We are a small firm that builds research robots to order, each for one laboratory. We need a differential drive mobile robot base on which customers mount their own arm and sensors.

1. Volume is 50 bases a year, ordered in ones and twos. Sockets and fittings may differ from one customer to the next.
2. It measures at most 520 mm long, 560 mm wide and 230 mm high to the mounting surface, and turns on the spot in an 850 mm aisle.
3. It weighs at most 11 kg with its batteries, so that one person can lift it.
4. It carries 10 kg of equipment, fixed with M6 screws at 25 mm pitch anywhere along at least 180 mm, without drilling.
5. It travels at 0.8 m/s on level floors. Fully loaded, it climbs 10 degree ramps and crosses 8 mm sills in both directions.
6. Each driven wheel gives up to 7 N m in bursts. Torque is controlled and reported at the wheel itself. The drive survives knocks hard enough to make the tyre slip.
7. It runs on 36 V for 3.5 hours at a mean 55 W. Packs are changed by hand while the computer keeps running, and two more packs can be added.
8. It houses our computer (117 x 112 x 38 mm, 19 V, 25 W) and a wireless link. One HDMI, three USB and one network socket are reachable from outside.
9. It supplies customer equipment with 5, 12 and 24 V at 5 A each, and an arm with battery voltage at 10 A.
10. An emergency stop cuts the wheels and the arm but leaves the computer running. Releasing it restarts nothing.
11. It works indoors on dry, dusty floors, in air up to 35 °C.
12. Customers can reach the electronics with ordinary hand keys.

**Design reasoning**

**What the floor asks of the wheels**

At the limits, 11 kg of base and 10 kg of equipment weigh 206 N. On a 10 degree ramp, gaining 0.5 m/s², they need 206 × sin 10° + 21 × 0.5 = 46 N, or about 50 N with rolling drag. On 203 mm wheels that is 50 × 0.1015 / 2 = 2.5 N m each, so I rate each drive at 3 N m continuous and 7 N m peak. At 84 rpm the wheels run at 0.89 m/s.

The worst knock puts all the weight on one wheel at a friction of 1: 206 × 0.1015 = 21 N m. Everything between tyre and motor must survive it.

**Three contacts, and a tail**

A central axle with castors fore and aft has four contacts, and needs suspension to keep both drives loaded on a sill. Two driven wheels near the front and one castor behind always touch.

The castor stands 68.5 mm high under its plate, but the floor plate is 48.5 mm above the ground, so it cannot sit beneath the frame. A 102 mm tail carries it, with the swivel 305 mm behind the axle. With the centre of mass at mid-frame, the castor carries 59 N going forwards and 70 N in reverse, against a rating of 40 kg.

The sill sets its size. Pulling a 51 mm wheel over 8 mm takes 70 × 18.5 / 17.5 = 74 N; the driven wheels grip with (206 − 70) × 0.7 = 95 N. A 30 mm wheel would need 133 N, and the tyres would slip.

**A frame that customers can change**

A folded sheet box would be lighter, but each new fitting would need a new hole. I use 25 mm T-slot rail in 6063, which takes M6 nuts anywhere. Four 25 x 75 rails make a 300 mm square. Above the deck, two risers carry a 200 mm crossbar with slots at 25 mm pitch. The 50 mm under it takes two packs side by side, and a second layer on top.

The sockets sit in two 3 mm 5052 panels, front and rear. A customer's change is then a new laser file for one panel.

**Measuring torque at the wheel**

Motor current is the cheapest torque signal. Behind a gear train of about 70% efficiency, though, 7 N m at the wheel hides some 3 N m of friction. I put a torsion spring between the last gear and the output hub, and read the angle on both sides of it with magnetic encoders.

The spring is a 5 mm spring steel disc with two spiral arms, estimated at 90 N m/rad. Peak torque twists it 7 / 90 rad = 4.5 degrees. At 5 degrees and 7.9 N m, a steel stop keyed to the hub meets notches in the output gear, and a harder blow passes the spring by. Stress is estimated at 720 MPa at peak torque and 810 MPa at the stop.

**From a 22 mm motor to 7 N m**

The electronics cover about 40,000 of the 62,500 mm² inside the frame, which leaves little room for motors, belts and the cables between them. Each drive is therefore a closed actuator bolted outside the frame, with the wheel on its output.

Four spur stages, 12:50, 12:56, 15:45 and 15:70, give 272:1. The motor gives 16 mN m continuous and 37 mN m peak: × 272 × 0.7 is 3.0 and 7.0 N m. It is wound for 20,500 rpm under load at 30 V, where the converters stop. With more voltage the controller holds it to 23,000 rpm, which becomes 84 rpm.

The last mesh carries 7 / 0.028 = 250 N. The first two gear shafts run in small ball bearings. The third runs in 5 mm sintered bushes, which see at most 250 / (5 × 5) = 10 MPa, and 30 MPa in the 21 N m blow. Pinion shafts are 16MnCr5, case hardened; gears are hardened 42CrMo4; the motor pinion is brass.

**One bearing for an overhung wheel**

The tyre's middle is 33.5 mm outboard of the output bearing. Two spaced ball bearings would thicken each actuator by about 20 mm and use up most of the width in hand. One crossed roller bearing, 40 x 51 x 5, takes the tilt alone. With all the weight on one wheel sliding sideways, the moment is 206 × (33.5 + 101.5) = 27.8 N m. The equivalent load is 206 + 2 × 27,800 / 45.5 + a small axial share, about 1.5 kN. The last gear's push on the hub can bring it to about 1.8 kN, against 2 kN.

The hub is 7075. A bronze nut clamps stop, spring, collar and bearing on it, and is also the journal on which the output gear twists. A felt ring and a lip seal keep dust out.

**Made without tooling**

Fifty bases do not pay for moulds or dies. Rails are sawn, and tapped where screws enter their ends. Panels, deck and floor are laser cut, actuator shells and gear plates milled from 6061, shafts and gears turned and hobbed. The tail cap, connector blocks and battery feet are printed in PA12. Bearing seats and dowel holes are cut in one set-up, so the gear centres do not depend on reclamping. Bought parts include wheels, castor, motors, bearings, packs, computer, network units, buttons and sockets.

**Power, stop and cables**

Two 36 V, 3.4 Ah packs feed the bus through fuses and diodes, so either can be pulled while the other carries on. Two panel inlets take further packs. Step-down converters make 5, 12, 24 and 19 V.

The drive rail feeds both actuators and the arm outlet through two switches in series, each on its own contact in the stop button. A relay that only a fresh press of the drive button pulls in keeps the rail dead after release. A 15 ohm resistor takes braking energy: 45² / 15 = 135 W at most.

The power board loses an estimated 25 W. Two soft pads, 20 x 100 mm and pressed to 8 mm, take it to the floor plate with a rise of about 17 K.

Battery, actuator and fibre leads drop through the deck's front notches, each bundle held by a clip on the side rail. No cable crosses a moving joint.

**Building and opening it**

The actuators are built first, from the front shell backwards. Then come the frame with its nuts, the floor with its electronics, tail and castor, actuators and wheels, and the two panels. All leads inside the frame are plugged through the open top before the deck goes on with its bridge. For service, the packs come out, the actuators' lids are unscrewed to free their leads, and four M6 screws free the deck.

**Check against the brief**

The model that follows still lacks the holding brakes asked for under "Stop", and is not to be released without them.

- Volume and variants: met, as long as the gussets' strutted angle section can be bought by the bar; no other piece needs a mould or die of its own.
- Size: met, at 467 x 508 x 207.5 mm over cap, wheel screws and crossbar, against 520 x 560 x 230. The tail sweeps a 732 mm circle, in an 850 mm aisle. The brakes asked for under "Stop" will take some of the 52 mm left in the width.
- Mass: nominally 8.8 kg; my estimate of the pieces is 9.8 kg. Both meet 11 kg, but leave out the brakes, which have 1.2 kg at most; to be weighed.
- Mounting: met, with a 200 mm crossbar against 180 mm. The 10 kg passes through the 6 mm acetal deck, which may sag about 1.4 mm under the bridge and will creep. Packs slide and snap in on it, but a tall arm will feel it. This stays open: the buyer must say how much is allowed, or the deck be made stiffer.
- Speed: met at 36 V, with 0.89 m/s against 0.8. A motor wound for 23,000 rpm at 36 V would fall to about 0.75 m/s near the 30 V cut-off. Winding it for 20,500 rpm under load at 30 V costs about 7% more motor current, and gives 20,500 / 272 = 75 rpm at the wheel. That is 0.8 m/s with nothing in hand, so at 30 V it is not shown: the motor needs a faster winding, and a test.
- Ramp and sills: met by calculation, with 74 × 0.0395 = 2.9 N m for each driven wheel on the sill; to be tested.
- Torque: 7 N m is not shown, as the sum has nothing in hand on a guessed efficiency. That must be measured, or a stronger motor ordered. The spring reports torque at the wheel. Spring life and the 21 N m blow are to be tested.
- Running time: met with fresh packs, at 2 × 122 / 55 = 4.4 h. Packs of 2.7 Ah would give 2 × 97 / 55 = 3.5 h, but only fresh and emptied fully, and the converters stop at 30 V. Worn to 80%, the 3.4 Ah packs too reach 3.5 h only if emptied fully, and the holding brakes' current will come off that. How far they may wear is to be tested, and above 100 Wh each they are harder to send by air. Changing packs live: met, while the load stays within the other pack's 10 A.
- Extra packs: met. Inlets and room are there, and a hook-and-loop strap, not in the model yet, is to come loose with every base to hold the second layer. Round deck and packs it runs 2 × (156 + 48) = 408 mm, so it is 500 mm long, and 16 mm wide for the deck's slots. The deck must be lifted once to thread it.
- Computer, wireless link and sockets: met; both are housed, with one HDMI, three USB and one network socket.
- Outlets: met one by one. The arm's 10 A would sit right on a 10 A fuse, so its outlet has a 15 A fuse, with two leads and two 13 A contacts to each pole. All at full load, with computer and wheels at their continuous draw, take about 20 A, the limit of two packs, and more as these run down. That needs a third pack, and wheel peaks put 16 A on the drive rail. With the drives' two 5 A fuses, the rail is rated for 15 + 2 × 5 = 25 A.
- Stop: met in the circuit, to be tested. Its 4.8 N m a wheel, or 95 N, tips the base forwards if the centre of mass is above 206 × 95 / 95 = 206 mm: equipment must be kept low, or the braking softened. Holding on a ramp is missed: after a stop on a 10 degree ramp the base creeps down at an estimated 0.35 m/s, slowed by the resistor. Each motor needs a spring-applied brake that closes once the base has slowed, and holds 2.7 N m at the wheel, half as much again as the ramp's 206 × sin 10° × 0.1015 / 2 = 1.8 N m. The actuators are full, so they must stand further out, with the brakes between them and the frame; the brakes' length and current are to be worked out. Until then, whoever tries the base on a ramp must chock it.
- Dust: to be tested; the floor's open vents may need filters. Heat at 35 °C: to be worked out for the air inside, and tested.
- Access: met, though the bridge and whatever is mounted on it lift off with the deck.

The circuit boards are drawn bare here: pins and ratings of their chips must still be checked against data sheets before boards are ordered. The motor is wound to order, so spares must be held.

design.py (build123d, millimetres) builds the pieces and their assembly, and ends with product, the parts list, where each made piece names the folder of its shop programs. Its other words: bodies: what moves as one, the first standing still; joins: how the copies of a body hold; joints: a tree, each at 0 in the pose drawn; stops: copies that meet at the end of a range; couples: gears, screws, belts and cables; rolls: how it runs on the floor; cables: drawn only; order: each copy with the way it comes from, and how far; show: about six seconds of the product at work; along: threaded on before the wire is fixed; carries: the load of its use; yearly: how many are made in a year; spec: the ratings, loads, sizes and flows of such a product; drives: what moves each axis; tools: tool points with their payload. Part 1 of 3:

FILE: design.py
"""Two-wheel differential drive base: a T-slot frame, two series elastic wheel actuators and a tail castor."""
import math
from collections import defaultdict
from functools import cache

from build123d import *


# ---------------------------------------------------------------- axes
WHEEL_D = 203
AXLE_X, AXLE_Z = -95, WHEEL_D / 2
SPOKE_ANGLE = {"left": 15.5, "right": 18.5}  # about each actuator's own axis
SIDES = {"left": -1, "right": 1}  # the wheel end is the front, at -x
SWIVEL_X, TRAIL, CASTOR_D = 210, 26, 51
RATED_TORQUE, PEAK_TORQUE, WHEEL_RPM = 3, 7, 84

# ---------------------------------------------------------------- rails: 25 mm T-slot series, slot 6.5, M6
CELL = 25
SLOT_W, LIP, SLOT_ROOM, SLOT_SIDE = 6.5, 2.2, 14.4, 1.7
CORE, CORE_HOLE, RAIL_WEB, RAIL_R, RAIL_BLEND = 8.6, 5, 1.8, 1.5, 0.4
GROOVES, GROOVE_W, GROOVE_H = (5.5, 9.2), 0.8, 0.3  # alignment lines beside each slot
FRAME, FRAME_CELLS = 300, 3
FRAME_TOP = AXLE_Z + CELL
FRAME_BOTTOM = FRAME_TOP - FRAME_CELLS * CELL
RAIL_AT = (FRAME - CELL) / 2
SIDE_RAIL_L = FRAME - 2 * CELL
RISER_L, BRIDGE_L, TAIL_L = 100, 200, 102
RISER_Y = (BRIDGE_L - CELL) / 2
TAIL_Z = FRAME_TOP - 1.5 * CELL
END_TAP, MOUNT_TAP, KEY_HOLE = 16, 9.6, 5  # tapped rail ends, and the way for the key to the end screws
STEM_HOLE, STEM_HOLE_DEPTH = 8.5, 10  # room for the castor's stem in the tail
CLEAR = {2: 2.2, 2.5: 2.7, 3: 3.4, 5: 5.5, 6: 6.6}  # clearance holes by thread
SINK = {2: 4.5, 5: 11.2}  # countersinks by thread
T_NUT_L, T_NUT_W, T_NUT_T, T_NUT_RIB, WASHER_T = 14, 11, 4, 0.9, 1.6  # nuts for the 6.5 slot

# ---------------------------------------------------------------- gussets and tail
GUSSET_WALL, GUSSET_STRUT, GUSSET_TIP, GUSSET_WINDOW = 4, 3, 3, 11.2
GUSSETS = {"small": (24, 22), "wide": (24, 46), "large": (49, 44)}  # leg, width
CAP = (48, 23, 18)
CAP_RIM, CAP_RECESS, CAP_FLOOR, CAP_WELL = 2, 2, 4, 12.8
CASTOR_PLATE, CASTOR_BOLT_X, CASTOR_STEM = (64, 40, 8), 24, 8
CASTOR_TOP = TAIL_Z - CELL / 2 - CASTOR_PLATE[2]
FORK_TOP, FORK_R, FORK_W, FORK_T, CASTOR_W = 60, 19, 28, 2, 18
FORK_BLEND, FORK_SHOULDER, RACE = 5, 2.4, (16.4, 0.8)  # the ball race is a bead pressed in the hood

# ---------------------------------------------------------------- panels
PANEL_T, DECK_T, FLOOR_T = 3, 6, 3
PANEL_TOP, DECK_TOP = FRAME_TOP + PANEL_T, FRAME_TOP + DECK_T
DECK_L, DECK_R, DECK_BOLT_X, DECK_SINK = 189, 8, 81, 3
PANEL_IN, PANEL_OUT, PANEL_R_IN, PANEL_R_OUT = 95.5, 149, 6, 12
PANEL_BOLT_Y, REAR_BOLT_X = (50, 75, RAIL_AT), 105
NOTCH_Y, NOTCH_W, NOTCH_L, NOTCH_R = 104, 14.5, 15, 3
STRAP_SLOTS, STRAP_SLOT = ((-61, -78), (-61, 78)), (20, 3)
RISER_BOLT_X = 30
STOP_AT, BUTTONS_AT, BUTTON_HOLE = (-115, 111), ((-109.5, -87.5), (-109.5, -112.5)), 16.2
HDMI_AT, FRONT_USB_AT, REAR_USB_AT = (-118, 63), (-105, 63), ((103, 102), (116.5, 102))
DATA_CUT, DATA_PITCH = (8, 17), 28
INLETS_AT, INLET_CUT, INLET_PITCH = ((-111.5, 19.5), (-111.5, -19.5)), (9.5, 17), 17
ANTENNAS_AT, ANTENNA_HOLE = ((114, -70), (114, 70)), 6.7
USER_OUTLET_AT, DRIVE_OUTLET_AT, JACK_AT = (110.5, -97.5), (110.5, -43.5), (110.5, 43.5)
OUTLET_PLATE, OUTLET_R, OUTLET_CUT, OUTLET_SCREWS = (28, 32), 2, (21, 16), ((-8.5, -11.8), (8.5, 11.8))
POLE_PITCH, WIRE_PAD_X, WIRE_HOLE = 4.2, 8.7, 1.6  # Mini-Fit Jr. headers
EAR_T, SOCKET_DEPTH, BUTTON_DEPTH, BUTTON_TRAVEL, STOP_TRAVEL = 3, 20, 26, 2.5, 4  # fittings under the panels

# ---------------------------------------------------------------- inside the frame
PCB_T = 1.6
POWER_BOARD, POWER_BOARD_AT = (112, 150), (-62, -43)
POWER_BOARD_HOLES = [(x, y) for x in (-51, 51) for y in (-70, 0, 70)]
GAP_PAD, GAP_PADS_AT = (20, 100, 9), ((-15.5, 16), (21, -1))  # under the board's input diodes and its converters; they take the heat to the floor plate
POWER_PLUGS = {  # sockets on the power board
    "battery 1": (-47, -18), "battery 2": (-47, 54), "inlet 1": (-47, 36), "inlet 2": (-47, 18),
    "left drive": (-47, -58), "drive outlet": (-47, -46), "right drive": (-47, -34), "brake resistor": (7, -69), "drive button": (22, -68), "stop": (37, -68),
    "5 V": (49, -46), "12 V": (49, -16), "24 V": (49, 16), "computer": (49, 46),
    "computer button": (38, 68), "switch": (24, 68), "access point": (10, 68), "fibre converter": (-4, 68)}
UNITS = {  # centre, size, tapped holes underneath, ports (face, along, height, width, tall)
    "Computer": ((60, 62), (112, 117, 38), ((-45, -47.5), (45, -47.5), (-45, 47.5), (45, 47.5)),
                 (("-x", 40, 20, 15, 6), ("-x", 20, 20, 13, 6), ("-x", -8, 20, 12, 11), ("-x", -40, 20, 6, 6), ("-y", 22, 20, 13, 6), ("-y", 42, 20, 13, 6))),
    "Ethernet switch": ((-88, 79), (56, 80, 22), ((0, -30), (0, 30)), (*(("+x", k * 15, 11, 12, 11) for k in (-2, -1, 0, 1)), ("+x", 30, 11, 6, 6))),
    "Access point": ((88, -84), (58, 58, 24), ((-20, 0), (20, 0)), (("+y", -15, 12, 12, 11), ("+y", 0, 12, 6, 6), ("+y", 12, 14, 4, 4), ("+y", 21, 14, 4, 4))),
    "Fibre converter": ((26, -88), (44, 56, 18), ((0, -18), (0, 18)), (("+y", -12, 9, 12, 11), ("+y", 0, 9, 5, 5), ("+y", 8, 9, 6, 4), ("+y", 16, 9, 6, 4)))}
PORT_DEPTH = 6
VENTS, VENT_SLOT = [(x + 10 * k, y) for x, y in ((80, -24), (-42, 79)) for k in range(4)], (4, 36)  # air for the computer and the converters
RESISTOR_AT, RESISTOR, RESISTOR_FOOT, RESISTOR_HOLES, RESISTOR_LUG = (34, -22), (49, 15, 15), (9, 29, 2), ((-19.85, -10.7), (19.85, 10.7)), 35  # 50 W aluminium case
BATTERY, BATTERY_R, BATTERY_CORNER, POLE = (197, 74, 21), 7, 7, 7.9
FOOT_X, FOOT_Y, FOOT_HOLE = (-45, 65), 49, 12.6  # two feet snap each pack into the deck; off centre, so that it seats only in its own bay, poles ahead
FOOT_L, FOOT_PLUG, FOOT_STEM, FOOT_PLAY = 18, 3.5, 6.5, 0.15
FOOT_FINGERS, FOOT_WALL, FOOT_SLIT, FOOT_BARB, FOOT_CATCH = 6, 1.5, 2, 0.4, 50  # 1.1% strain; each foot lets go at about 20 N, and a pack weighs 6 N
BUNDLE_X, BUNDLE_R, CLIP_SPACER = -88, 2.65, (12, 6.4, 15)  # six leads go down each front notch, through a clip

# ---------------------------------------------------------------- actuator: z along the output from the back face, y towards the connector block
MOUNT_T, MOUNT_W, MOUNT_TOP, MOUNT_SHOULDER, MOUNT_FOOT = 6, 97, 23.5, -21, (32, -35)
MOUNT_BOLT_X = AXLE_X + RAIL_AT
MOUNT_HOLES, MOUNT_BOSS = [(x, y) for x in (-25, 25) for y in (-12, 12)], (4.5, 10)
ACT_Y = FRAME / 2 + MOUNT_T
ACT_R, ACT_TOP, ACT_T, FLANK_R = 36.5, 64.5, 46, 465
EDGE_R, CREASE_R, BACK_BEVEL, SLOPE_Y, SLOPE_Z = 3, 4, 5, 41, 38
SEAM, WALL, POCKET_R, BORE = 18, 2.2, 3.2, 15
CASE_SCREWS = [(s * x, y) for x, y in ((30.3, 48), (33, 15), (16.5, -28.6)) for s in (-1, 1)]
CASE_NOTCH, CASE_SEAT, BACK_BOSS, FRONT_BOSS = 5.4, 8, 4.3, 3
CORNER_BLOCK, CASE_DOWELS, DOWEL_D = (23.2, 52), ((-27.5, 55), (27.5, 55)), 2.5
WINDOW_Y, WINDOW, LAMP_HOLE = 34.5, (24, 9, 1), 5
HUB_RECESS, CLAMP_SINK = (59, 0.5), (5, 2.7)
BLOCK_TAP, CASE_TAP, PLATE_TAP, BOARD_TAP, DOWEL_DEPTH = 6.5, 7.5, 5.5, 4.7, 5  # depths
LEAD_IN, RELIEF = 0.3, 0.3
BLOCK_Z, BLOCK_BASE, BLOCK_TOP, BLOCK_H, LID_T = 21, (58, 29), (54, 25.5), 19.5, 2.5
BLOCK_SCREWS, BLOCK_SEAT, BLOCK_SCALLOP = [(x, y) for x in (-26, 26) for y in (-11.3, 11.3)], 7, 5.4
LID_SCREWS, LID_SINK = ((19.5, -8.9), (19.5, 8.9), (-19.5, 9), (-24, -2.6)), 1.2
POWER_HOLES, POWER_HOLE_D = (21.4, 15.2, 5.8, -0.4), 4
FIBRE_X, FIBRE_ROWS, FIBRE_PITCH, FIBRE_HOLE_D = -13.8, (-8.1, 3.1), 4.2, 2.4
TERMINAL, TRANSCEIVER, LEAD_NOTCH = (28, 8, 10), (15.6, 5.4, 10), (15, 8)
CONNECTOR_BOARD, CONNECTOR_TONGUE, CONNECTOR_SCREWS = (43.4, 23.6), (25.7, 13.4), ((15.5, -8), (-13, 8.8))
TAPPING_HOLE = (1.7, 6.5)

# Gear train, 272.2 : 1 in four spur stages
STAGES = ((0.5, 12, 50), (0.5, 12, 56), (0.6, 15, 45), (0.8, 15, 70))  # module, teeth of the pinion, teeth of the gear
SHIFT, PRESSURE_ANGLE, BACKLASH = 0.35, 20, 0.05  # pinions are shifted out, gears as much in
MESH_ANGLES = (143, 217, 112.5, 58)  # direction from each gear to its pinion
PINION_Z = ((5.5, 9.5), (9, 13), (12.5, 17.5), (17, 22.2))  # the last one ends short of the spring's rim
GEAR_Z = ((6, 9), (9.5, 12.5), (13, 17), (18, 23))
SHAFTS = {1: ("683", 3.8, 4.5), 2: ("684", 5, 6), 3: ("bush", 6.5, 7)}  # bearing, shank, seat of the gear
BALL_BEARINGS = {"683": (3, 7, 3, 4.3), "684": (4, 9, 4, 5.6)}  # bore, outside, width, inner ring
BUSH, BUSH_FLANGE = (5, 9, 5), (13, 2)  # sintered; 260 N and 10 MPa at the peak torque, 30 MPa when a blow makes the tyre slip at 21 N m
PRESS, BEARING_PRESS, SLIP, DOWEL_SLIP, END_PLAY = 0.02, 0.01, 0.04, 0.02, 0.2
BEARING_BOSS_Z, BEARING_WALL = 5.3, 1.4
PLATE_Z, PLATE_T, PLATE_SEAT = 25.5, 4, 3
PLATE_SCREWS, PLATE_DOWELS = [(s * x, y) for x, y in ((29, 36), (19, 58)) for s in (-1, 1)], ((-29.5, 30), (29.5, 30))
MOTOR_D, MOTOR_L, MOTOR_SHAFT, MOTOR_PILOT, MOTOR_SCREWS = 22, 15.5, 3, 6, ((-6, 0), (6, 0))
MOTOR_STUB, ROTOR_MAGNET = 2, (5, 2.5)  # the shaft's back end rests on the anvil as the pinion is pressed on, and then takes the rotor sensor's magnet

# Output stack
ROLLER_BEARING, ROLLER_Z, ROLLER_LIP = (40, 51, 5), 39, 47
CLAMP_R, CLAMP_OD, CLAMP_T, CLAMP_LOBE = 30, 55, 4, 3.2
HUB_FACE, HUB_FLANGE, HUB_RIM, HUB_CIRCLE, HUB_PILOT = 47, 44, 46, 32, (20, 1.5)
HUB_SHAFT, HUB_FLATS, HUB_THREAD, HUB_TAIL, THREAD_Z = 24, 21, 20, 18, (11, 17.5)
HUB_SEAL, TAIL_SEAL, SEAL_SQUEEZE = (54, 1), (24, 3), 0.2  # outside and width of the felt ring and the lip seal; they keep dust out and grease in
TAIL_HOLE, MOUNT_BORE, ROLLER_SEAT = HUB_TAIL + 0.6, HUB_TAIL + 2, ROLLER_Z + 0.1
NUT_JOURNAL, NUT_FLANGE, NUT_FLATS, NUT_Z = 26, 31, 27, (12.3, 16.3)
GEAR_HUB, GEAR_HUB_Z, GEAR_POCKET, GEAR_DISH, GEAR_RELIEF = 31, NUT_Z[1] + END_PLAY, 36, 47, 0.3
# 90 N m/rad; 310 MPa at the rated 3 N m, 720 MPa at the peak, and 810 MPa at 7.9 N m, where the overload stop takes over
SPRING_Z, SPRING_T, SPRING_OD, SPRING_TWIST = GEAR_Z[3][1], 5, 54, 5
SPIRAL_W, SPIRAL_START, SPIRAL_LEAD, SPIRAL_ARCS = 2, 14, 9.5, ((14.6, 90), (17.9, 90), (19.6, 90), (22.3, 106))  # radius and sweep of each arc of a slot
SPIRAL_CURL = (4, 30)  # both ends of a slot turn away from the arm, to ease its root
PIN_R, PIN_ANGLE, PIN_D, PIN_L = 23.7, 124, 3, 10
OVERLOAD_D, OVERLOAD_T, LUG_R, LUG_ANGLE, LUG_NOTCH_R, LUG_FILLET = 33, 3, 21, 24, 22.7, 1.5
OVERLOAD_Z, FLATS_END = SPRING_Z - OVERLOAD_T, SPRING_Z + SPRING_T + 0.5
BOARD_Z, BOARD_R, BOARD_HOLE, BOARD_WING, BOARD_NECK = 32, 28.5, 29.6, (24, 51), (14.8, 61.5)
CODE_RING, CODE_R, READER_H, READER_GAP = (44, 29, 1.5), 18.4, 0.9, 0.4  # each reader lies between its ring's two tracks
GEAR_CODE_Z, HUB_CODE_Z = BOARD_Z - READER_H - READER_GAP - CODE_RING[2], BOARD_Z + PCB_T + READER_H + READER_GAP
COLLAR_OD, CARRIER_BORE, CARRIER_T, GLUE_PLAY = 28, 30, 2, 0.06
BEAD_W, BEAD_T = 0.9, 0.5  # rebate round the carrier's back, for its elastic glue
BOARD_SCREWS, BOARD_LOBE = ((-31, 0), (31, 0), (0, 47)), 2.8
DRIVER_AT, THERMAL_PAD, PAD_GAP = (11, 47), (9, 8, 1), 0.8
BOARD_PLUGS = {"motor": (-6.5, 56.5), "link": (6.5, 57)}
LINK_AT = (BOARD_PLUGS["link"][0], BLOCK_Z - SEAM - LEAD_NOTCH[1] / 2)  # the link's other socket, under the connector board
TOP_STEP, LAMP_BAY = (52, 36.8), (46, 13)  # floor of the front shell under its sloping end, and the bay behind the window

# ---------------------------------------------------------------- wheel: a stock 8 inch robot wheel with a six-bolt hub, 47.6 circle and 28.6 bore
ADAPTER_D, ADAPTER_T, ADAPTER_SINK, ADAPTER_PILOT = 57, 10, (10, 6), (28.4, 3)
SPOKES, BOLT_CIRCLE, WHEEL_BORE, WHEEL_HUB_W = 6, 47.6, 28.6, 36
TREAD_W, CROWN, RIM_R, RIM_WALL, RIM_KEY = 23, 2.2, 90, (3.5, 1.7), 4
WEB_T, WEB_RIM_R, WEB_HUB_R, WEB_HALF, WINDOW_R = 3, 80, 29.5, (6.2, 4), 5
RIB_T, RIB_ROOT, RIB_END, RIB_BLEND = (4, 3.2), 15, (83, 5.8), 5
HUB_TUBES, BOSS_R, DRAFT, ROOT_R = ((WHEEL_BORE / 2, 16.3), (23.5, 25.3)), 4.3, 0.3, 0.8
BORE_STEP = (12.7, 8)
WHEEL_Z = HUB_FACE + ADAPTER_T + WHEEL_HUB_W / 2

UP = (Align.CENTER, Align.CENTER, Align.MIN)
DOWN = (Align.CENTER, Align.CENTER, Align.MAX)


def polar(r, angle, about=(0, 0)):
    return about[0] + r * math.cos(math.radians(angle)), about[1] + r * math.sin(math.radians(angle))


def shaft_centres():
    """Motor, first, second and third shaft, and the output."""
    centres = [(0, 0)]
    for (module, pinion, gear), angle in zip(STAGES[::-1], MESH_ANGLES[::-1]):
        centres.insert(0, polar(module * (pinion + gear) / 2, angle, centres[0]))
    return centres


CENTRES = shaft_centres()
CLAMP_SCREWS = [polar(CLAMP_R, 45 + 90 * k) for k in range(4)]
HUB_HOLES = [polar(HUB_CIRCLE / 2, 45 * k) for k in range(8)]
ADAPTER_SCREWS = HUB_HOLES[1::2]
WHEEL_BOLTS = [polar(BOLT_CIRCLE / 2, 360 / SPOKES * k) for k in range(SPOKES)]
SPRING_PINS = [polar(PIN_R, PIN_ANGLE + 180 * k) for k in range(2)]
MOTOR_HOLES = [(CENTRES[0][0] + x, CENTRES[0][1] + y) for x, y in MOTOR_SCREWS]


def cells(count):
    return [(k - (count - 1) / 2) * CELL for k in range(count)]


def both_sides(half):
    """An outline from its right half, mirrored about the y axis."""
    return [*half, *((-x, y) for x, y in reversed(half))]


def sketch_of(points, radius=0):
    with BuildSketch() as sketch:
        with BuildLine():
            Polyline(*points, close=True)
        make_face()
        if radius:
            fillet(sketch.vertices(), radius)
    return sketch.sketch


def revolved(profile):
    """A turned piece from its half section, (radius, z) round the outline."""
    with BuildPart() as part:
        revolve(Plane.XZ * sketch_of(profile), Axis.Z)
    return part.part


def ring(outside, bore, height, z=0):
    return revolved([(bore / 2, z), (outside / 2, z), (outside / 2, z + height), (bore / 2, z + height)])


def discs(points, d, z=0):
    with BuildSketch() as sketch:
        with Locations(*points):
            Circle(d / 2)
    return Plane.XY.offset(z) * sketch.sketch


# ================================================================ frame
@cache
def rail_section(count, grooved):
    face, core, room = CELL / 2, CORE / 2, SLOT_ROOM / 2
    knee = face - LIP - SLOT_SIDE
    floor = room - (knee - core)
    neck = face - room - RAIL_WEB
    slot = sketch_of(both_sides([(SLOT_W / 2, face + 1), (SLOT_W / 2, face - LIP), (room, face - LIP), (room, knee), (floor, core)]))
    quarter = [(face - core, floor), (neck, floor + face - core - neck), (neck, face - LIP)]
    void = sketch_of(both_sides([*((x, -y) for x, y in reversed(quarter)), *quarter]))
    mouths = [Location((x, 0), turn) for x in cells(count) for turn in (0, 180)] + [Location((cells(count)[0], 0), 90), Location((cells(count)[-1], 0), -90)]
    with BuildSketch() as section:
        RectangleRounded(count * CELL, CELL, RAIL_R)
        square = section.vertices()
        with Locations(*mouths):
            add(slot, mode=Mode.SUBTRACT)
        with Locations(*((x, 0) for x in cells(count - 1))):
            add(void, mode=Mode.SUBTRACT)
        fillet([v for v in section.vertices() if all(v.distance_to(c) > 0.1 for c in square)], RAIL_BLEND)
        with Locations(*((x, 0) for x in cells(count))):
            Circle(CORE_HOLE / 2, mode=Mode.SUBTRACT)
        if grooved:
            groove = sketch_of([(-GROOVE_W, face + GROOVE_H), (0, face - GROOVE_H), (GROOVE_W, face + GROOVE_H)])
            with Locations(*(mouth * Pos(s * x, 0) for mouth in mouths for x in GROOVES for s in (-1, 1))):
                add(groove, mode=Mode.SUBTRACT)
    return section.sketch


JOINT_CELLS = [(x, 0) for x in cells(FRAME_CELLS)[::2]]  # the outer cells take the frame's end screws
MOUNT_CELLS = [(x, 0) for x in cells(FRAME_CELLS)[1:]]  # the upper cells take the actuator plates


def make_cross_rail():
    with BuildPart() as rail:
        extrude(rail_section(FRAME_CELLS, False), FRAME / 2, both=True)
        for s in (-1, 1):
            extrude(discs(MOUNT_CELLS, 6, s * FRAME / 2), -s * MOUNT_TAP, mode=Mode.SUBTRACT)
            with Locations(*((x, 0, s * RAIL_AT) for x, _ in JOINT_CELLS)):
                Cylinder(KEY_HOLE / 2, CELL, rotation=(90, 0, 0), mode=Mode.SUBTRACT)
    return rail.part


def make_side_rail():
    with BuildPart() as rail:
        extrude(rail_section(FRAME_CELLS, False), SIDE_RAIL_L / 2, both=True)
        for s in (-1, 1):
            extrude(discs(JOINT_CELLS, 6, s * SIDE_RAIL_L / 2), -s * END_TAP, mode=Mode.SUBTRACT)
    return rail.part


def make_riser():
    with BuildPart() as rail:
        extrude(rail_section(2, True), RISER_L / 2, both=True)
    return rail.part


def make_crossbar():
    with BuildPart() as rail:
        extrude(rail_section(2, True), BRIDGE_L / 2, both=True)
    return rail.part


def make_tail_rail():
    with BuildPart() as rail:
        extrude(rail_section(2, True), TAIL_L)
        extrude(discs([(x, 0) for x in cells(2)], 6, TAIL_L), -END_TAP, mode=Mode.SUBTRACT)
        with Locations(Location((0, -CELL / 2, SWIVEL_X - FRAME / 2), (-90, 0, 0))):
            Cylinder(STEM_HOLE / 2, STEM_HOLE_DEPTH, align=UP, mode=Mode.SUBTRACT)
    return rail.part


@cache
def gusset_section(leg):
    inner = leg + GUSSET_TIP - GUSSET_STRUT * math.sqrt(2) - GUSSET_WALL
    with BuildSketch() as section:
        add(sketch_of([(0, 0), (leg, 0), (leg, GUSSET_TIP), (GUSSET_TIP, leg), (0, leg)], 0.8))
        add(sketch_of([(GUSSET_WALL, GUSSET_WALL), (inner, GUSSET_WALL), (GUSSET_WALL, inner)], 0.5), mode=Mode.SUBTRACT)
    return section.sketch


def gusset_holes(kind):
    """Each leg's screw holes: (along the leg, across the width)."""
    leg, width = GUSSETS[kind]
    return [(CELL * (k + 0.5), z) for k in range(round(leg / CELL)) for z in cells(round(width / CELL))]


def gusset(kind):
    """Legs along x and y; the strut is pierced for the screw heads and the key."""
    leg, width = GUSSETS[kind]
    with BuildPart() as part:
        extrude(gusset_section(leg), width / 2, both=True)
        for a, z in gusset_holes(kind):
            with Locations(Location((a, GUSSET_WALL, z), (-90, 0, 0)), Location((GUSSET_WALL, a, z), (0, 90, 0))):
                Cylinder(GUSSET_WINDOW / 2, leg, align=UP, mode=Mode.SUBTRACT)
                Cylinder(CLEAR[6] / 2, GUSSET_WALL, align=DOWN, mode=Mode.SUBTRACT)
    return part.part


def make_small_gusset():
    return gusset("small")


def make_wide_gusset():
    return gusset("wide")


def make_battery_stop():
    return gusset("large")


def make_tail_cap():
    (width, height, length), holes = CAP, [(x, 0) for x in cells(2)]
    with BuildPart() as cap:
        Box(*CAP, align=UP)
        fillet(cap.edges().filter_by(Axis.Z), 0.8)
        with Locations((0, 0, length)):
            Box(width - 2 * CAP_RIM, height - 2 * CAP_RIM, CAP_RECESS, align=DOWN, mode=Mode.SUBTRACT)
        extrude(discs(holes, CAP_WELL, CAP_FLOOR), length, mode=Mode.SUBTRACT)
        extrude(discs(holes, CLEAR[6]), length, mode=Mode.SUBTRACT)
    return cap.part


CASTOR_BOLTS = [(s * CASTOR_BOLT_X, y) for s in (-1, 1) for y in cells(2)]


def make_castor_plate():
    with BuildPart() as plate:
        with BuildSketch():
            RectangleRounded(*CASTOR_PLATE[:2], 6)
            Circle(CASTOR_STEM / 2, mode=Mode.SUBTRACT)  # M8 for the castor's stem
            with Locations(*CASTOR_BOLTS):
                Circle(CLEAR[6] / 2, mode=Mode.SUBTRACT)
        extrude(amount=CASTOR_PLATE[2])
    return plate.part


def either_side(at, pitch, along_x=False):
    return [(at[0] + s * pitch / 2, at[1]) if along_x else (at[0], at[1] + s * pitch / 2) for s in (-1, 1)]


FRONT_BOLTS = [(-RAIL_AT, s * y) for y in PANEL_BOLT_Y for s in (-1, 1)]
REAR_BOLTS = [(RAIL_AT, s * y) for y in PANEL_BOLT_Y for s in (-1, 1)]
REAR_SIDE_BOLTS = [(REAR_BOLT_X, s * RAIL_AT) for s in (-1, 1)]
STOP_BOLTS = [(RAIL_AT, y) for y in cells(2)]
DECK_BOLTS = [(a * DECK_BOLT_X, b * RAIL_AT) for a in (-1, 1) for b in (-1, 1)]
RISER_BOLTS = [(a * RISER_BOLT_X, b * RISER_Y) for b in (-1, 1) for a in (-1, 1)]
FLOOR_BOLTS = [(a * RAIL_AT, b * RAIL_AT) for a in (-1, 0, 1) for b in (-1, 0, 1) if a or b]
FRONT_TAPS = [*either_side(HDMI_AT, DATA_PITCH), *either_side(FRONT_USB_AT, DATA_PITCH), *(p for at in INLETS_AT for p in either_side(at, INLET_PITCH, True))]
USB_TAPS = [p for at in REAR_USB_AT for p in either_side(at, DATA_PITCH)]
OUTLET_TAPS = [(x + u, y + v) for x, y in (USER_OUTLET_AT, DRIVE_OUTLET_AT, JACK_AT) for u, v in OUTLET_SCREWS]
STANDOFFS = [(POWER_BOARD_AT[0] + x, POWER_BOARD_AT[1] + y) for x, y in POWER_BOARD_HOLES]
UNIT_SCREWS = [(at[0] + x, at[1] + y) for at, _, holes, _ in UNITS.values() for x, y in holes]
RESISTOR_TAPS = [(RESISTOR_AT[0] + x, RESISTOR_AT[1] + y) for x, y in RESISTOR_HOLES]


def panel_blank(end):
    with BuildSketch() as blank:
        with Locations((end * (PANEL_IN + PANEL_OUT) / 2, 0)):
            Rectangle(PANEL_OUT - PANEL_IN, FRAME)
        inner, outer = blank.vertices().group_by(Axis.X)[::end]
        fillet(outer, PANEL_R_OUT)
        fillet(blank.vertices().group_by(Axis.X)[::end][0], PANEL_R_IN)
    return blank.sketch


def make_front_panel():
    with BuildPart() as panel:
        with BuildSketch():
            add(panel_blank(-1))
            with Locations(STOP_AT, *BUTTONS_AT):
                Circle(BUTTON_HOLE / 2, mode=Mode.SUBTRACT)
            with Locations(HDMI_AT, FRONT_USB_AT):
                RectangleRounded(*DATA_CUT, 0.5, mode=Mode.SUBTRACT)
            with Locations(*INLETS_AT):
                RectangleRounded(*INLET_CUT, 0.5, mode=Mode.SUBTRACT)
        extrude(amount=PANEL_T)
        extrude(discs(FRONT_BOLTS, CLEAR[6]), PANEL_T, mode=Mode.SUBTRACT)
        extrude(discs(FRONT_TAPS, 3), PANEL_T, mode=Mode.SUBTRACT)
    return panel.part


def make_rear_panel():
    with BuildPart() as panel:
        with BuildSketch():
            add(panel_blank(1))
            with Locations(*ANTENNAS_AT):
                Circle(ANTENNA_HOLE / 2, mode=Mode.SUBTRACT)
            with Locations(*REAR_USB_AT):
                RectangleRounded(*DATA_CUT, 0.5, mode=Mode.SUBTRACT)
            with Locations(USER_OUTLET_AT, DRIVE_OUTLET_AT, JACK_AT):
                RectangleRounded(*OUTLET_CUT, 1.5, mode=Mode.SUBTRACT)
        extrude(amount=PANEL_T)
        extrude(discs(REAR_BOLTS + REAR_SIDE_BOLTS + STOP_BOLTS, CLEAR[6]), PANEL_T, mode=Mode.SUBTRACT)
        extrude(discs(USB_TAPS + OUTLET_TAPS, 3), PANEL_T, mode=Mode.SUBTRACT)
    return panel.part


def make_deck():
    with BuildPart() as deck:
        with BuildSketch() as plan:
            RectangleRounded(DECK_L, FRAME, DECK_R)
            with GridLocations(DECK_L, 2 * NOTCH_Y, 2, 2):  # cable exits
                SlotOverall(2 * NOTCH_L, NOTCH_W, mode=Mode.SUBTRACT)
            fillet([v for v in plan.vertices() if abs(abs(v.X) - DECK_L / 2) < 0.1 and abs(abs(v.Y) - NOTCH_Y) < NOTCH_W], NOTCH_R)
            with Locations(*STRAP_SLOTS):  # for a battery strap
                SlotOverall(*STRAP_SLOT, mode=Mode.SUBTRACT)
            with Locations(*((x, s * FOOT_Y) for x in FOOT_X for s in (-1, 1))):
                Circle(FOOT_HOLE / 2, mode=Mode.SUBTRACT)
        extrude(amount=DECK_T)
        extrude(discs(DECK_BOLTS + RISER_BOLTS, CLEAR[6]), DECK_T, mode=Mode.SUBTRACT)
        extrude(discs(DECK_BOLTS, GUSSET_WINDOW, DECK_T), -DECK_SINK, mode=Mode.SUBTRACT)
    return deck.part


def make_floor_plate():
    with BuildPart() as floor:
        with BuildSketch():
            RectangleRounded(2 * PANEL_OUT, FRAME, PANEL_R_OUT)
            with Locations(*VENTS):
                SlotOverall(*VENT_SLOT[::-1], rotation=90, mode=Mode.SUBTRACT)
        extrude(amount=FLOOR_T)
        extrude(discs(FLOOR_BOLTS, CLEAR[6]), FLOOR_T, mode=Mode.SUBTRACT)
        extrude(discs(STANDOFFS + UNIT_SCREWS, CLEAR[3]), FLOOR_T, mode=Mode.SUBTRACT)
        extrude(discs(RESISTOR_TAPS, 3), FLOOR_T, mode=Mode.SUBTRACT)
    return floor.part


def make_battery_foot():
    """A plug that fills the deck's hole, and fingers that rise from the tip of its stem; their barbs bear on the hole's lower edge."""
    hole, stem, root, top = FOOT_HOLE / 2, FOOT_STEM / 2, 1.5 - FOOT_L, -FOOT_PLUG - 1
    plug, bore, slope = hole - FOOT_PLAY, hole - FOOT_PLAY - FOOT_WALL, math.tan(math.radians(FOOT_CATCH))
    with BuildPart() as foot:
        add(revolved([(plug, root), (plug, -DECK_T - 3), (hole + FOOT_BARB, -DECK_T - FOOT_BARB / slope), (plug, FOOT_PLAY / slope - DECK_T), (plug, top), (bore, top), (bore, root)]))
        with PolarLocations(hole, FOOT_FINGERS):
            Box(hole, FOOT_SLIT, FOOT_L, align=DOWN, mode=Mode.SUBTRACT)
        add(revolved([(0, 0), (plug, 0), (plug, -FOOT_PLUG), (stem, -FOOT_PLUG), (stem, root), (plug, root), (plug - 1, -FOOT_L), (0, -FOOT_L)]))
    return foot.part


MOUNT_BOLTS = [(s * MOUNT_BOLT_X, y) for s in (-1, 1) for y in cells(2)]


def make_mounting_plate():
    with BuildPart() as plate:
        extrude(sketch_of(both_sides([MOUNT_FOOT, (MOUNT_W / 2, MOUNT_SHOULDER), (MOUNT_W / 2, MOUNT_TOP)]), 2.5), MOUNT_T, dir=(0, 0, 1))
        extrude(discs([(0, 0)], MOUNT_BORE), MOUNT_T, mode=Mode.SUBTRACT)
        extrude(discs(MOUNT_BOLTS, CLEAR[6]), MOUNT_T, mode=Mode.SUBTRACT)
        with Locations(*(Location((x, y, 0), (180, 0, 0)) for x, y in MOUNT_HOLES)):
            CounterSinkHole(CLEAR[5] / 2, SINK[5] / 2, counter_sink_angle=90)
    return plate.part


# ================================================================ actuator housing
def housing_outline(inset=0):
    r, top, flank = ACT_R - inset, ACT_TOP - inset, FLANK_R - inset
    half = ACT_R - FLANK_R + math.sqrt(flank ** 2 - top ** 2)
    with BuildSketch() as outline:
        with BuildLine():
            ThreePointArc((-r, 0), (0, -r), (r, 0))
            TangentArc((r, 0), (half, top), tangent=(0, 1))
            Line((half, top), (-half, top))
            TangentArc((-r, 0), (-half, top), tangent=(0, 1))
        make_face()
    return outline.sketch


@cache
def housing_body():
    """The outside of both shells: round at the output, bevelled towards the connector block, all edges blended."""
    side = sketch_of([(-2 * ACT_R, 0), (ACT_TOP - BACK_BEVEL, 0), (ACT_TOP, BACK_BEVEL), (ACT_TOP, SLOPE_Z), (SLOPE_Y, ACT_T), (-2 * ACT_R, ACT_T)], CREASE_R)
    with BuildPart() as body:
        extrude(housing_outline(), ACT_T, dir=(0, 0, 1))
        extrude(Plane.YZ * side, 2 * ACT_R, both=True, mode=Mode.INTERSECT)
        walls = [f for f in body.faces() if f.bounding_box().size.Z > ACT_T - 1]
        fillet([e for f in walls for e in f.edges() if sum(e in w.edges() for w in walls) == 1], EDGE_R)
    return body.part


def seam_outline():
    return section(housing_body(), Plane.XY.offset(SEAM))


def pocket(z, *standing):
    """The room in a shell at one depth: the walls' inside, less what stands in it, with corners for the cutter."""
    with BuildSketch() as room:
        add(housing_outline(WALL))
        with Locations(*((s * (CORNER_BLOCK[0] + 10), CORNER_BLOCK[1] + 10) for s in (-1, 1))):
            RectangleRounded(20, 20, 2.5, mode=Mode.SUBTRACT)
        for sketch in standing:
            add(sketch, mode=Mode.SUBTRACT)
        offset(amount=-POCKET_R)
        offset(amount=POCKET_R)
    return Plane.XY.offset(z) * room.sketch


def tied_bosses(points, r):
    """Bosses, each tied outward to the wall."""
    with BuildSketch() as bosses:
        for x, y in points:
            with Locations(Location((x, y), math.degrees(math.atan2(min(y, 0) if abs(x) > 20 or y < 0 else y, x if y < ACT_R or abs(x) > 20 else 0))) * Pos(10, 0)):
                SlotCenterToCenter(20, 2 * r)
    return bosses.sketch


def beyond(y):
    return sketch_of([(-ACT_TOP, y), (ACT_TOP, y), (ACT_TOP, 2 * ACT_TOP), (-ACT_TOP, 2 * ACT_TOP)])


def block_taps(front):
    """The connector block's screws that fall in one shell: (x, z)."""
    return [(x, BLOCK_Z - y) for x, y in BLOCK_SCREWS if (BLOCK_Z - y > SEAM) == front]


def bearing_seats():
    """(centre, bore, depth, relief behind the shaft's end) for each gear shaft; the bores are N7."""
    sizes = {name: size[1:3] for name, size in BALL_BEARINGS.items()} | {"bush": (BUSH[1], BUSH[2] - BUSH_FLANGE[1])}
    return [(CENTRES[k], outside - BEARING_PRESS, depth, outside - 2) for k, (name, _, _) in SHAFTS.items() for outside, depth in [sizes[name]]]


def back_pockets():
    """The rooms in the back shell, each on its floor, from the seam down."""
    bosses, mounts = tied_bosses(CASE_SCREWS, BACK_BOSS), tied_bosses(MOUNT_HOLES, MOUNT_BOSS[0])
    with BuildSketch() as deepest:
        add(pocket(0, bosses, mounts, beyond(ACT_TOP - BACK_BEVEL - 2)))
        for centre, outside, _, _ in bearing_seats():
            add(discs([centre], outside + 2 * BEARING_WALL), mode=Mode.SUBTRACT)
        Circle(TAIL_SEAL[0] / 2 + BEARING_WALL, mode=Mode.SUBTRACT)
    return [pocket(MOUNT_BOSS[1], bosses), pocket(BEARING_BOSS_Z, bosses, mounts), Plane.XY.offset(WALL) * deepest.sketch]


def case_notches():
    return tied_bosses(CASE_SCREWS, CASE_NOTCH / 2)


def make_back_shell():
    with BuildPart() as shell:
        add(housing_body())
        split(bisect_by=Plane.XY.offset(SEAM), keep=Keep.BOTTOM)
        for room in back_pockets():
            extrude(room, SEAM, dir=(0, 0, 1), mode=Mode.SUBTRACT)
        for centre, outside, width, relief in bearing_seats():
            with Locations((*centre, BEARING_BOSS_Z)):
                Cylinder(outside / 2, width, align=DOWN, mode=Mode.SUBTRACT)
                Cylinder(relief / 2, width + RELIEF, align=DOWN, mode=Mode.SUBTRACT)
                Cone(outside / 2, outside / 2 + LEAD_IN, LEAD_IN, align=DOWN, mode=Mode.SUBTRACT)
        extrude(case_notches(), CASE_SEAT, dir=(0, 0, 1), mode=Mode.SUBTRACT)
        extrude(discs(CASE_SCREWS, CLEAR[2.5]), SEAM, mode=Mode.SUBTRACT)
        extrude(discs(MOUNT_HOLES, 5), SEAM, mode=Mode.SUBTRACT)
        extrude(discs([(0, 0)], TAIL_HOLE), BEARING_BOSS_Z, mode=Mode.SUBTRACT)
        with Locations((0, 0, BEARING_BOSS_Z)):  # the lip seal's seat
            Cylinder(TAIL_SEAL[0] / 2, TAIL_SEAL[1], align=DOWN, mode=Mode.SUBTRACT)
            Cone(TAIL_SEAL[0] / 2, TAIL_SEAL[0] / 2 + LEAD_IN, LEAD_IN, align=DOWN, mode=Mode.SUBTRACT)
        extrude(discs(CASE_DOWELS, DOWEL_D + DOWEL_SLIP, SEAM), -DOWEL_DEPTH, mode=Mode.SUBTRACT)
        with Locations(*(Location((x, ACT_TOP, z), (-90, 0, 0)) for x, z in block_taps(False))):
            Cylinder(2.5 / 2, BLOCK_TAP, align=DOWN, mode=Mode.SUBTRACT)
    return shell.part


def front_pockets():
    """The rooms in the front shell, each on its floor, from the seam in."""
    bosses = tied_bosses(CASE_SCREWS, FRONT_BOSS)
    ledges = tied_bosses(PLATE_SCREWS + list(PLATE_DOWELS), CLAMP_LOBE)
    posts = tied_bosses(BOARD_SCREWS[:2], BOARD_LOBE)
    left, low, right = -BOARD_LOBE - 0.7, DRIVER_AT[1] - THERMAL_PAD[1] / 2 - 0.5, DRIVER_AT[0] + THERMAL_PAD[0] / 2 + 1
    heat_sink = sketch_of([(left, low), (right, low), (right, TOP_STEP[0]), (ACT_R, TOP_STEP[0]), (ACT_R, ACT_TOP), (left, ACT_TOP)], 2)
    with BuildSketch() as over_board:
        add(pocket(0, bosses, ledges, posts))
        add(discs(BOARD_SCREWS[2:], 2 * BOARD_LOBE), mode=Mode.SUBTRACT)
    with BuildSketch() as lamp_bay:  # room for the tall parts of the board, behind the window
        with Locations((0, WINDOW_Y)):
            RectangleRounded(*LAMP_BAY, POCKET_R)
    return [pocket(PLATE_Z + PLATE_T, bosses), pocket(BOARD_Z + PCB_T, bosses, ledges), Plane.XY.offset(BOARD_Z + PCB_T + PAD_GAP) * over_board.sketch,
            pocket(TOP_STEP[1], bosses, ledges, posts, heat_sink), pocket(ROLLER_SEAT, bosses, ledges, posts, heat_sink, beyond(TOP_STEP[0])),
            Plane.XY.offset(ACT_T - WALL) * lamp_bay.sketch]


def window_seat():
    with BuildSketch() as seat:
        with Locations((0, WINDOW_Y)):
            RectangleRounded(WINDOW[0] + 0.3, WINDOW[1] + 0.3, 2.15)
    return Plane.XY.offset(ACT_T - WINDOW[2]) * seat.sketch


def lead_notch():
    """Open to the seam, so that the link lead is laid in with both its plugs on."""
    with BuildSketch() as notch:
        with Locations((LINK_AT[0], ACT_TOP - WALL / 2)):
            RectangleRounded(LEAD_NOTCH[0], WALL + 2 * POCKET_R + 1, POCKET_R)
    return Plane.XY.offset(SEAM + LEAD_NOTCH[1]) * notch.sketch


def make_front_shell():
    board_face, seat = BOARD_Z + PCB_T, ROLLER_SEAT
    with BuildPart() as shell:
        add(housing_body())
        split(bisect_by=Plane.XY.offset(SEAM), keep=Keep.TOP)
        for room in front_pockets():
            extrude(room, ACT_T, dir=(0, 0, -1), mode=Mode.SUBTRACT)
        with Locations((0, 0, seat)):  # the output bearing's seat
            Cylinder(ROLLER_BEARING[1] / 2, ROLLER_Z + ROLLER_BEARING[2] - seat, align=UP, mode=Mode.SUBTRACT)
            Cone(ROLLER_BEARING[1] / 2 + LEAD_IN, ROLLER_BEARING[1] / 2, LEAD_IN, align=UP, mode=Mode.SUBTRACT)
            Cylinder(ROLLER_LIP / 2, ACT_T, align=UP, mode=Mode.SUBTRACT)
        extrude(discs([(0, 0)], HUB_RECESS[0], ACT_T), -HUB_RECESS[1], mode=Mode.SUBTRACT)
        with Locations(*((x, y, ACT_T) for x, y in CLAMP_SCREWS)):
            CounterBoreHole(CLEAR[2.5] / 2, CLAMP_SINK[0] / 2, CLAMP_SINK[1], ACT_T - seat)
        extrude(window_seat(), WINDOW[2], dir=(0, 0, 1), mode=Mode.SUBTRACT)
        extrude(discs([(0, WINDOW_Y)], LAMP_HOLE, ACT_T), -WALL, mode=Mode.SUBTRACT)
        extrude(discs(CASE_SCREWS, 2.5, SEAM), CASE_TAP, mode=Mode.SUBTRACT)
        extrude(discs(CASE_DOWELS, DOWEL_D - PRESS, SEAM), DOWEL_DEPTH, mode=Mode.SUBTRACT)
        extrude(discs(PLATE_SCREWS, 2.5, PLATE_Z + PLATE_T), PLATE_TAP, mode=Mode.SUBTRACT)
        extrude(discs(PLATE_DOWELS, DOWEL_D - PRESS, PLATE_Z + PLATE_T), DOWEL_DEPTH, mode=Mode.SUBTRACT)
        extrude(discs(BOARD_SCREWS, 2, board_face), BOARD_TAP, mode=Mode.SUBTRACT)
        with Locations(*(Location((x, ACT_TOP, z), (-90, 0, 0)) for x, z in block_taps(True))):
            Cylinder(2.5 / 2, BLOCK_TAP, align=DOWN, mode=Mode.SUBTRACT)
        extrude(lead_notch(), LEAD_NOTCH[1], dir=(0, 0, -1), mode=Mode.SUBTRACT)
    return shell.part


def make_hub_seal():
    """Oiled felt, glued in the recess round the hub; its bore wipes the hub's rim."""
    return ring(HUB_SEAL[0], HUB_RIM - 2 * SEAL_SQUEEZE, HUB_SEAL[1])


def make_status_window():
    with BuildPart() as window:
        with BuildSketch():
            RectangleRounded(*WINDOW[:2], 2)
        extrude(amount=WINDOW[2])
    return window.part


def make_gear_plate():
    with BuildPart() as plate:
        with BuildSketch() as plan:
            add(sketch_of(both_sides([(32.5, 22), (31.8, 41), (24.5, 42.5), (22, 49), (22, 61.5), (15.5, 61.5), (15.5, 52)])))
            Circle(SPRING_OD / 2 + 0.8, mode=Mode.SUBTRACT)
            fillet(plan.vertices(), 2.5)
        extrude(amount=PLATE_T, dir=(0, 0, 1))
        for centre, outside, _, relief in bearing_seats():
            with Locations(centre):
                Cylinder(outside / 2, PLATE_SEAT, align=UP, mode=Mode.SUBTRACT)
                Cylinder(relief / 2, PLATE_T, align=UP, mode=Mode.SUBTRACT)
                Cone(outside / 2 + LEAD_IN, outside / 2, LEAD_IN, align=UP, mode=Mode.SUBTRACT)
        extrude(discs(PLATE_SCREWS, CLEAR[2.5]), PLATE_T, mode=Mode.SUBTRACT)
        extrude(discs(PLATE_DOWELS, DOWEL_D + DOWEL_SLIP), PLATE_T, mode=Mode.SUBTRACT)
        extrude(discs(CENTRES[:1], MOTOR_PILOT), PLATE_T, mode=Mode.SUBTRACT)
        with Locations(*((x, y, PLATE_T) for x, y in MOTOR_HOLES)):
            CounterSinkHole(CLEAR[2] / 2, SINK[2] / 2, counter_sink_angle=90)
    return plate.part


def make_clamp_ring():
    with BuildPart() as clamp:
        with BuildSketch() as plan:
            Circle(CLAMP_OD / 2)
            with Locations(*CLAMP_SCREWS):
                Circle(CLAMP_LOBE)
            fillet([v for v in plan.vertices() if abs(math.hypot(v.X, v.Y) - CLAMP_OD / 2) < 0.01 and abs(v.Y) > 1], POCKET_R)
            Circle(ROLLER_LIP / 2, mode=Mode.SUBTRACT)
        extrude(amount=CLAMP_T)
        extrude(discs(CLAMP_SCREWS, 2.5), CLAMP_T, mode=Mode.SUBTRACT)
    return clamp.part


def block_scallops():
    with BuildSketch() as scallops:
        for x, y in BLOCK_SCREWS:
            with Locations((x + math.copysign(5, x), y + math.copysign(5, y))):
                RectangleRounded(10 + BLOCK_SCALLOP, 10 + BLOCK_SCALLOP, BLOCK_SCALLOP / 2)
    return scallops.sketch


TERMINAL_X = (POWER_HOLES[0] + POWER_HOLES[-1]) / 2
FIBRE_HOLES = [FIBRE_X + FIBRE_PITCH * k for k in (-1.5, -0.5, 0.5, 1.5)]


CONNECTOR_TOP = BLOCK_H - TERMINAL[2]


def connector_outline(play=0):
    """The connector board, with a tongue under the terminal's end."""
    with BuildSketch() as outline:
        Rectangle(CONNECTOR_BOARD[0] + 2 * play, CONNECTOR_BOARD[1] + 2 * play)
        Rectangle(CONNECTOR_TONGUE[0] + play, CONNECTOR_TONGUE[1] + 2 * play, align=(Align.MIN, Align.CENTER))
        fillet(outline.vertices(), 1)
    return outline.sketch


def make_connector_block():
    with BuildPart() as block:
        with BuildSketch():
            RectangleRounded(*BLOCK_BASE, 2)
        with BuildSketch(Plane.XY.offset(BLOCK_H)):
            RectangleRounded(*BLOCK_TOP, 2)
        loft()
        extrude(Plane.XY.offset(BLOCK_SEAT) * block_scallops(), BLOCK_H, mode=Mode.SUBTRACT)
        extrude(discs(BLOCK_SCREWS, CLEAR[2.5]), BLOCK_H, mode=Mode.SUBTRACT)
        extrude(connector_outline(0.3), CONNECTOR_TOP, mode=Mode.SUBTRACT)  # the board shuts the pockets from below
        for at, (length, width, _) in [((TERMINAL_X, 0), TERMINAL), *(((FIBRE_X, y), TRANSCEIVER) for y in FIBRE_ROWS)]:
            with Locations((*at, CONNECTOR_TOP)):
                Box(length + 0.5, width + 0.5, BLOCK_H, align=UP, mode=Mode.SUBTRACT)
        extrude(discs(CONNECTOR_SCREWS, TAPPING_HOLE[0], CONNECTOR_TOP), TAPPING_HOLE[1], mode=Mode.SUBTRACT)
        extrude(discs(LID_SCREWS, TAPPING_HOLE[0], BLOCK_H), -TAPPING_HOLE[1], mode=Mode.SUBTRACT)
    return block.part


def make_connector_lid():
    with BuildPart() as lid:
        with BuildSketch():
            RectangleRounded(*BLOCK_TOP, 2)
            add(block_scallops(), mode=Mode.SUBTRACT)
        extrude(amount=LID_T)
        chamfer(lid.edges().group_by(Axis.Z)[0], 0.4)
        extrude(discs([(x, 0) for x in POWER_HOLES], POWER_HOLE_D), LID_T, mode=Mode.SUBTRACT)
        extrude(discs([(x, y) for x in FIBRE_HOLES for y in FIBRE_ROWS], FIBRE_HOLE_D), LID_T, mode=Mode.SUBTRACT)
        with Locations(*((x, y, LID_T) for x, y in LID_SCREWS)):
            CounterBoreHole(1.2, 2.25, LID_SINK)
    return lid.part


# ================================================================ gear train
def tip_diameter(module, teeth, shift):
    return module * (teeth + 2 + 2 * shift)

def gear_outline(module, teeth, shift):
    """Involute teeth, the first centred on +x."""
    pressure = math.radians(PRESSURE_ANGLE)
    pitch = module * teeth / 2
    base, tip = pitch * math.cos(pressure), tip_diameter(module, teeth, shift) / 2
    root = tip - 2.25 * module
    involute = lambda a: math.tan(a) - a
    thick = module * (math.pi / 2 + 2 * shift * math.tan(pressure)) - BACKLASH
    half = lambda r: math.degrees(thick / 2 / pitch + involute(pressure) - involute(math.acos(min(base / r, 1))))
    start = max(base, root)
    radii = [start + (tip - start) * k for k in (0, 0.15, 0.4, 0.7, 1)]
    with BuildSketch() as outline:
        with BuildLine():
            for at in (360 / teeth * k for k in range(teeth)):
                for s in (-1, 1):
                    Spline(*(polar(r, at + s * half(r)) for r in radii))
                    if root < start:
                        Line(polar(root, at + s * half(start)), polar(start, at + s * half(start)))
                ThreePointArc(polar(tip, at - half(tip)), polar(tip, at), polar(tip, at + half(tip)))
                ThreePointArc(polar(root, at + half(start)), polar(root, at + 180 / teeth), polar(root, at + 360 / teeth - half(start)))
        make_face()
    return outline.sketch


def pinion_teeth(stage):
    return Plane.XY.offset(PINION_Z[stage][0]) * gear_outline(*STAGES[stage][:2], SHIFT)


def gear_teeth(stage):
    return Plane.XY.offset(GEAR_Z[stage][0]) * gear_outline(*STAGES[stage][::2], -SHIFT)


def span(limits):
    return limits[1] - limits[0]


def make_motor_pinion():
    with BuildPart() as pinion:
        extrude(pinion_teeth(0), span(PINION_Z[0]), dir=(0, 0, 1))
        Cylinder((MOTOR_SHAFT - PRESS) / 2, ACT_T, align=UP, mode=Mode.SUBTRACT)
    return pinion.part


def shaft_steps(k):
    """A pinion shaft from its back end: (diameter, from z, to z) of journal, shank, the gear's seat, pinion blank, shank and journal."""
    name, shank, seat = SHAFTS[k]
    journal, width, proud = (BUSH[0] - SLIP, BUSH[2], BUSH_FLANGE[1]) if name == "bush" else (*BALL_BEARINGS[name][:3:2], 0)
    back, front = BEARING_BOSS_Z + proud, PLATE_Z + PLATE_SEAT - width - END_PLAY
    return [(journal, back - width + 0.2, back), (shank, back, GEAR_Z[k - 1][0]), (seat + PRESS, *GEAR_Z[k - 1]),
            (tip_diameter(*STAGES[k][:2], SHIFT), *PINION_Z[k]), (shank, PINION_Z[k][1], front), (journal, front, front + width - 0.1)]


def pinion_shaft(k):
    steps = shaft_steps(k)
    with BuildPart() as shaft:
        extrude(pinion_teeth(k), span(PINION_Z[k]), dir=(0, 0, 1))
        for d, start, end in steps[:3] + steps[4:]:
            extrude(discs([(0, 0)], d, start), end - start)
        ends = shaft.edges().group_by(Axis.Z)
        chamfer(ends[0] + ends[-1], LEAD_IN)
    return shaft.part


def plain_gear(k):
    with BuildPart() as gear:
        extrude(gear_teeth(k - 1), span(GEAR_Z[k - 1]), dir=(0, 0, 1))
        Cylinder(SHAFTS[k][2] / 2, ACT_T, align=UP, mode=Mode.SUBTRACT)
        with Locations((0, 0, GEAR_Z[k - 1][1])):
            Cone(SHAFTS[k][2] / 2, SHAFTS[k][2] / 2 + LEAD_IN, LEAD_IN, align=DOWN, mode=Mode.SUBTRACT)
    return gear.part


def make_first_pinion_shaft():
    return pinion_shaft(1)


def make_second_pinion_shaft():
    return pinion_shaft(2)


def make_third_pinion_shaft():
    return pinion_shaft(3)


def make_first_gear():
    return plain_gear(1)


def make_second_gear():
    return plain_gear(2)


def make_third_gear():
    return plain_gear(3)


def sectors(r, angle):
    """Two opposite sectors along x, from the journal's radius outward."""
    inner = NUT_JOURNAL / 2
    with BuildSketch() as one:
        with BuildLine():
            Polyline(polar(r, angle / 2), polar(inner, angle / 2), polar(inner, -angle / 2), polar(r, -angle / 2))
            CenterArc((0, 0), r, -angle / 2, angle)
        make_face()
    with BuildSketch() as both:
        with PolarLocations(0, 2):
            add(one.sketch)
    return both.sketch


def lug_notches():
    """Wider than the overload stop's lugs by the spring's twist each way."""
    with BuildSketch() as notches:
        add(sectors(LUG_NOTCH_R, LUG_ANGLE + 2 * SPRING_TWIST))
        fillet(notches.vertices(), LUG_FILLET)
    return Plane.XY.offset(OVERLOAD_Z - GEAR_RELIEF) * notches.sketch


def make_output_gear():
    back, front = GEAR_Z[3]
    with BuildPart() as gear:
        extrude(gear_teeth(3), front - back, dir=(0, 0, 1))
        extrude(discs([(0, 0)], GEAR_HUB, GEAR_HUB_Z), back - GEAR_HUB_Z)
        Cylinder(NUT_JOURNAL / 2, ACT_T, align=UP, mode=Mode.SUBTRACT)
        extrude(discs([(0, 0)], GEAR_DISH, front), -GEAR_RELIEF, mode=Mode.SUBTRACT)  # keeps clear of the spring's arms
        extrude(discs([(0, 0)], GEAR_POCKET, OVERLOAD_Z - GEAR_RELIEF), SPRING_T, mode=Mode.SUBTRACT)
        extrude(lug_notches(), SPRING_T, dir=(0, 0, 1), mode=Mode.SUBTRACT)
        extrude(discs(SPRING_PINS, PIN_D + DOWEL_SLIP, back), front - back, mode=Mode.SUBTRACT)
    return gear.part


def hub_opening(stock=0):
    """The opening that drives the hub by its flats, less the stock that is left in it."""
    with BuildSketch() as opening:
        Circle(HUB_SHAFT / 2 - stock)
        Rectangle(HUB_SHAFT, HUB_FLATS - 2 * stock, mode=Mode.INTERSECT)
    return opening.sketch


def overload_outline():
    with BuildSketch() as outline:
        Circle(OVERLOAD_D / 2)
        add(sectors(LUG_R, LUG_ANGLE))
        fillet([v for v in outline.vertices() if abs(v.Y) > 1 and math.hypot(v.X, v.Y) < LUG_R - 1], LUG_FILLET)
    return outline.sketch


def make_overload_stop():
    """Keyed on the hub behind the spring; its lugs meet the output gear's notches, and a blow goes past the spring."""
    with BuildPart() as stop:
        extrude(overload_outline(), OVERLOAD_T - GEAR_RELIEF, dir=(0, 0, 1))
        Cylinder(COLLAR_OD / 2, OVERLOAD_T, align=UP)  # bears on the spring's hub alone
        extrude(hub_opening(), OVERLOAD_T, mode=Mode.SUBTRACT)
    return stop.part


def spring_blank(stock=0):
    with BuildSketch() as blank:
        Circle(SPRING_OD / 2)
        add(hub_opening(stock), mode=Mode.SUBTRACT)
    return blank.sketch


def spiral_arcs(turn):
    """The middle of one slot: its inner end, drawn towards the hub, then its arcs from there outward."""
    start, way = Vector(polar(SPIRAL_START, turn + 90)), Vector(polar(1, turn + 180 - SPIRAL_LEAD))
    curl = (SPIRAL_CURL[0], -SPIRAL_CURL[1])
    with BuildLine():
        arcs = [JernArc(start, -way, *curl)]
        for radius, sweep_angle in (*SPIRAL_ARCS, curl):
            arcs.append(JernArc(start, way, radius, sweep_angle))
            start, way = arcs[-1] @ 1, arcs[-1] % 1
    return arcs


def make_torsion_spring():
    """Two spiral slots leave two arms between hub and rim, each thickest at its root."""
    with BuildPart() as spring:
        with BuildSketch():
            add(spring_blank())
            for turn in (0, 180):
                SlotArc(Wire(spiral_arcs(turn)), SPIRAL_W, mode=Mode.SUBTRACT)
        extrude(amount=SPRING_T)
        extrude(discs(SPRING_PINS, PIN_D - PRESS), SPRING_T, mode=Mode.SUBTRACT)
    return spring.part


def carrier_profile():
    bore, seat, land, outside = CARRIER_BORE / 2, (CODE_RING[0] + GLUE_PLAY) / 2, GEAR_DISH / 2, SPRING_OD / 2
    floor = GEAR_CODE_Z - SPRING_Z - SPRING_T
    return [(bore, GEAR_RELIEF), (land, GEAR_RELIEF), (land, 0), (outside - BEAD_W, 0), (outside - BEAD_W, BEAD_T), (outside, BEAD_T), (outside, CARRIER_T),
            (seat, CARRIER_T), (seat, floor), (bore, floor)]


def make_encoder_carrier():
    """Centred by the drive pins; it holds the gear's code ring clear of the arms. The spring's rim flexes, so the land lies on it dry,
    and a bead of neutral-cure silicone, wiped flush in the rebate, glues it to the degreased rim."""
    with BuildPart() as carrier:
        add(revolved(carrier_profile()))
        extrude(discs(SPRING_PINS, PIN_D + DOWEL_SLIP), CARRIER_T, mode=Mode.SUBTRACT)
    return carrier.part


def hub_profile():
    """The output hub's outside, from its tail to its face: (radius, z)."""
    tail, thread, shaft, seat, flange, rim = HUB_TAIL / 2, HUB_THREAD / 2, (HUB_SHAFT - SLIP) / 2, ROLLER_BEARING[0] / 2, HUB_FLANGE / 2, HUB_RIM / 2
    step, body, shoulder = OVERLOAD_Z + 0.3, ROLLER_Z + 0.2, ROLLER_Z + ROLLER_BEARING[2]
    return [(tail - 2 * LEAD_IN, 0.5), (tail, 0.5 + 2 * LEAD_IN), (tail, THREAD_Z[0]), (thread, THREAD_Z[0] + 1), (thread, THREAD_Z[1]), (thread - 0.7, THREAD_Z[1] + 0.7), (thread - 0.7, step),
            (shaft - LEAD_IN, step), (shaft, step + LEAD_IN), (shaft, body), (seat - LEAD_IN, body), (seat, body + LEAD_IN), (seat, shoulder),
            (flange, shoulder), (rim, shoulder + rim - flange), (rim, HUB_FACE - LEAD_IN), (rim - LEAD_IN, HUB_FACE)]
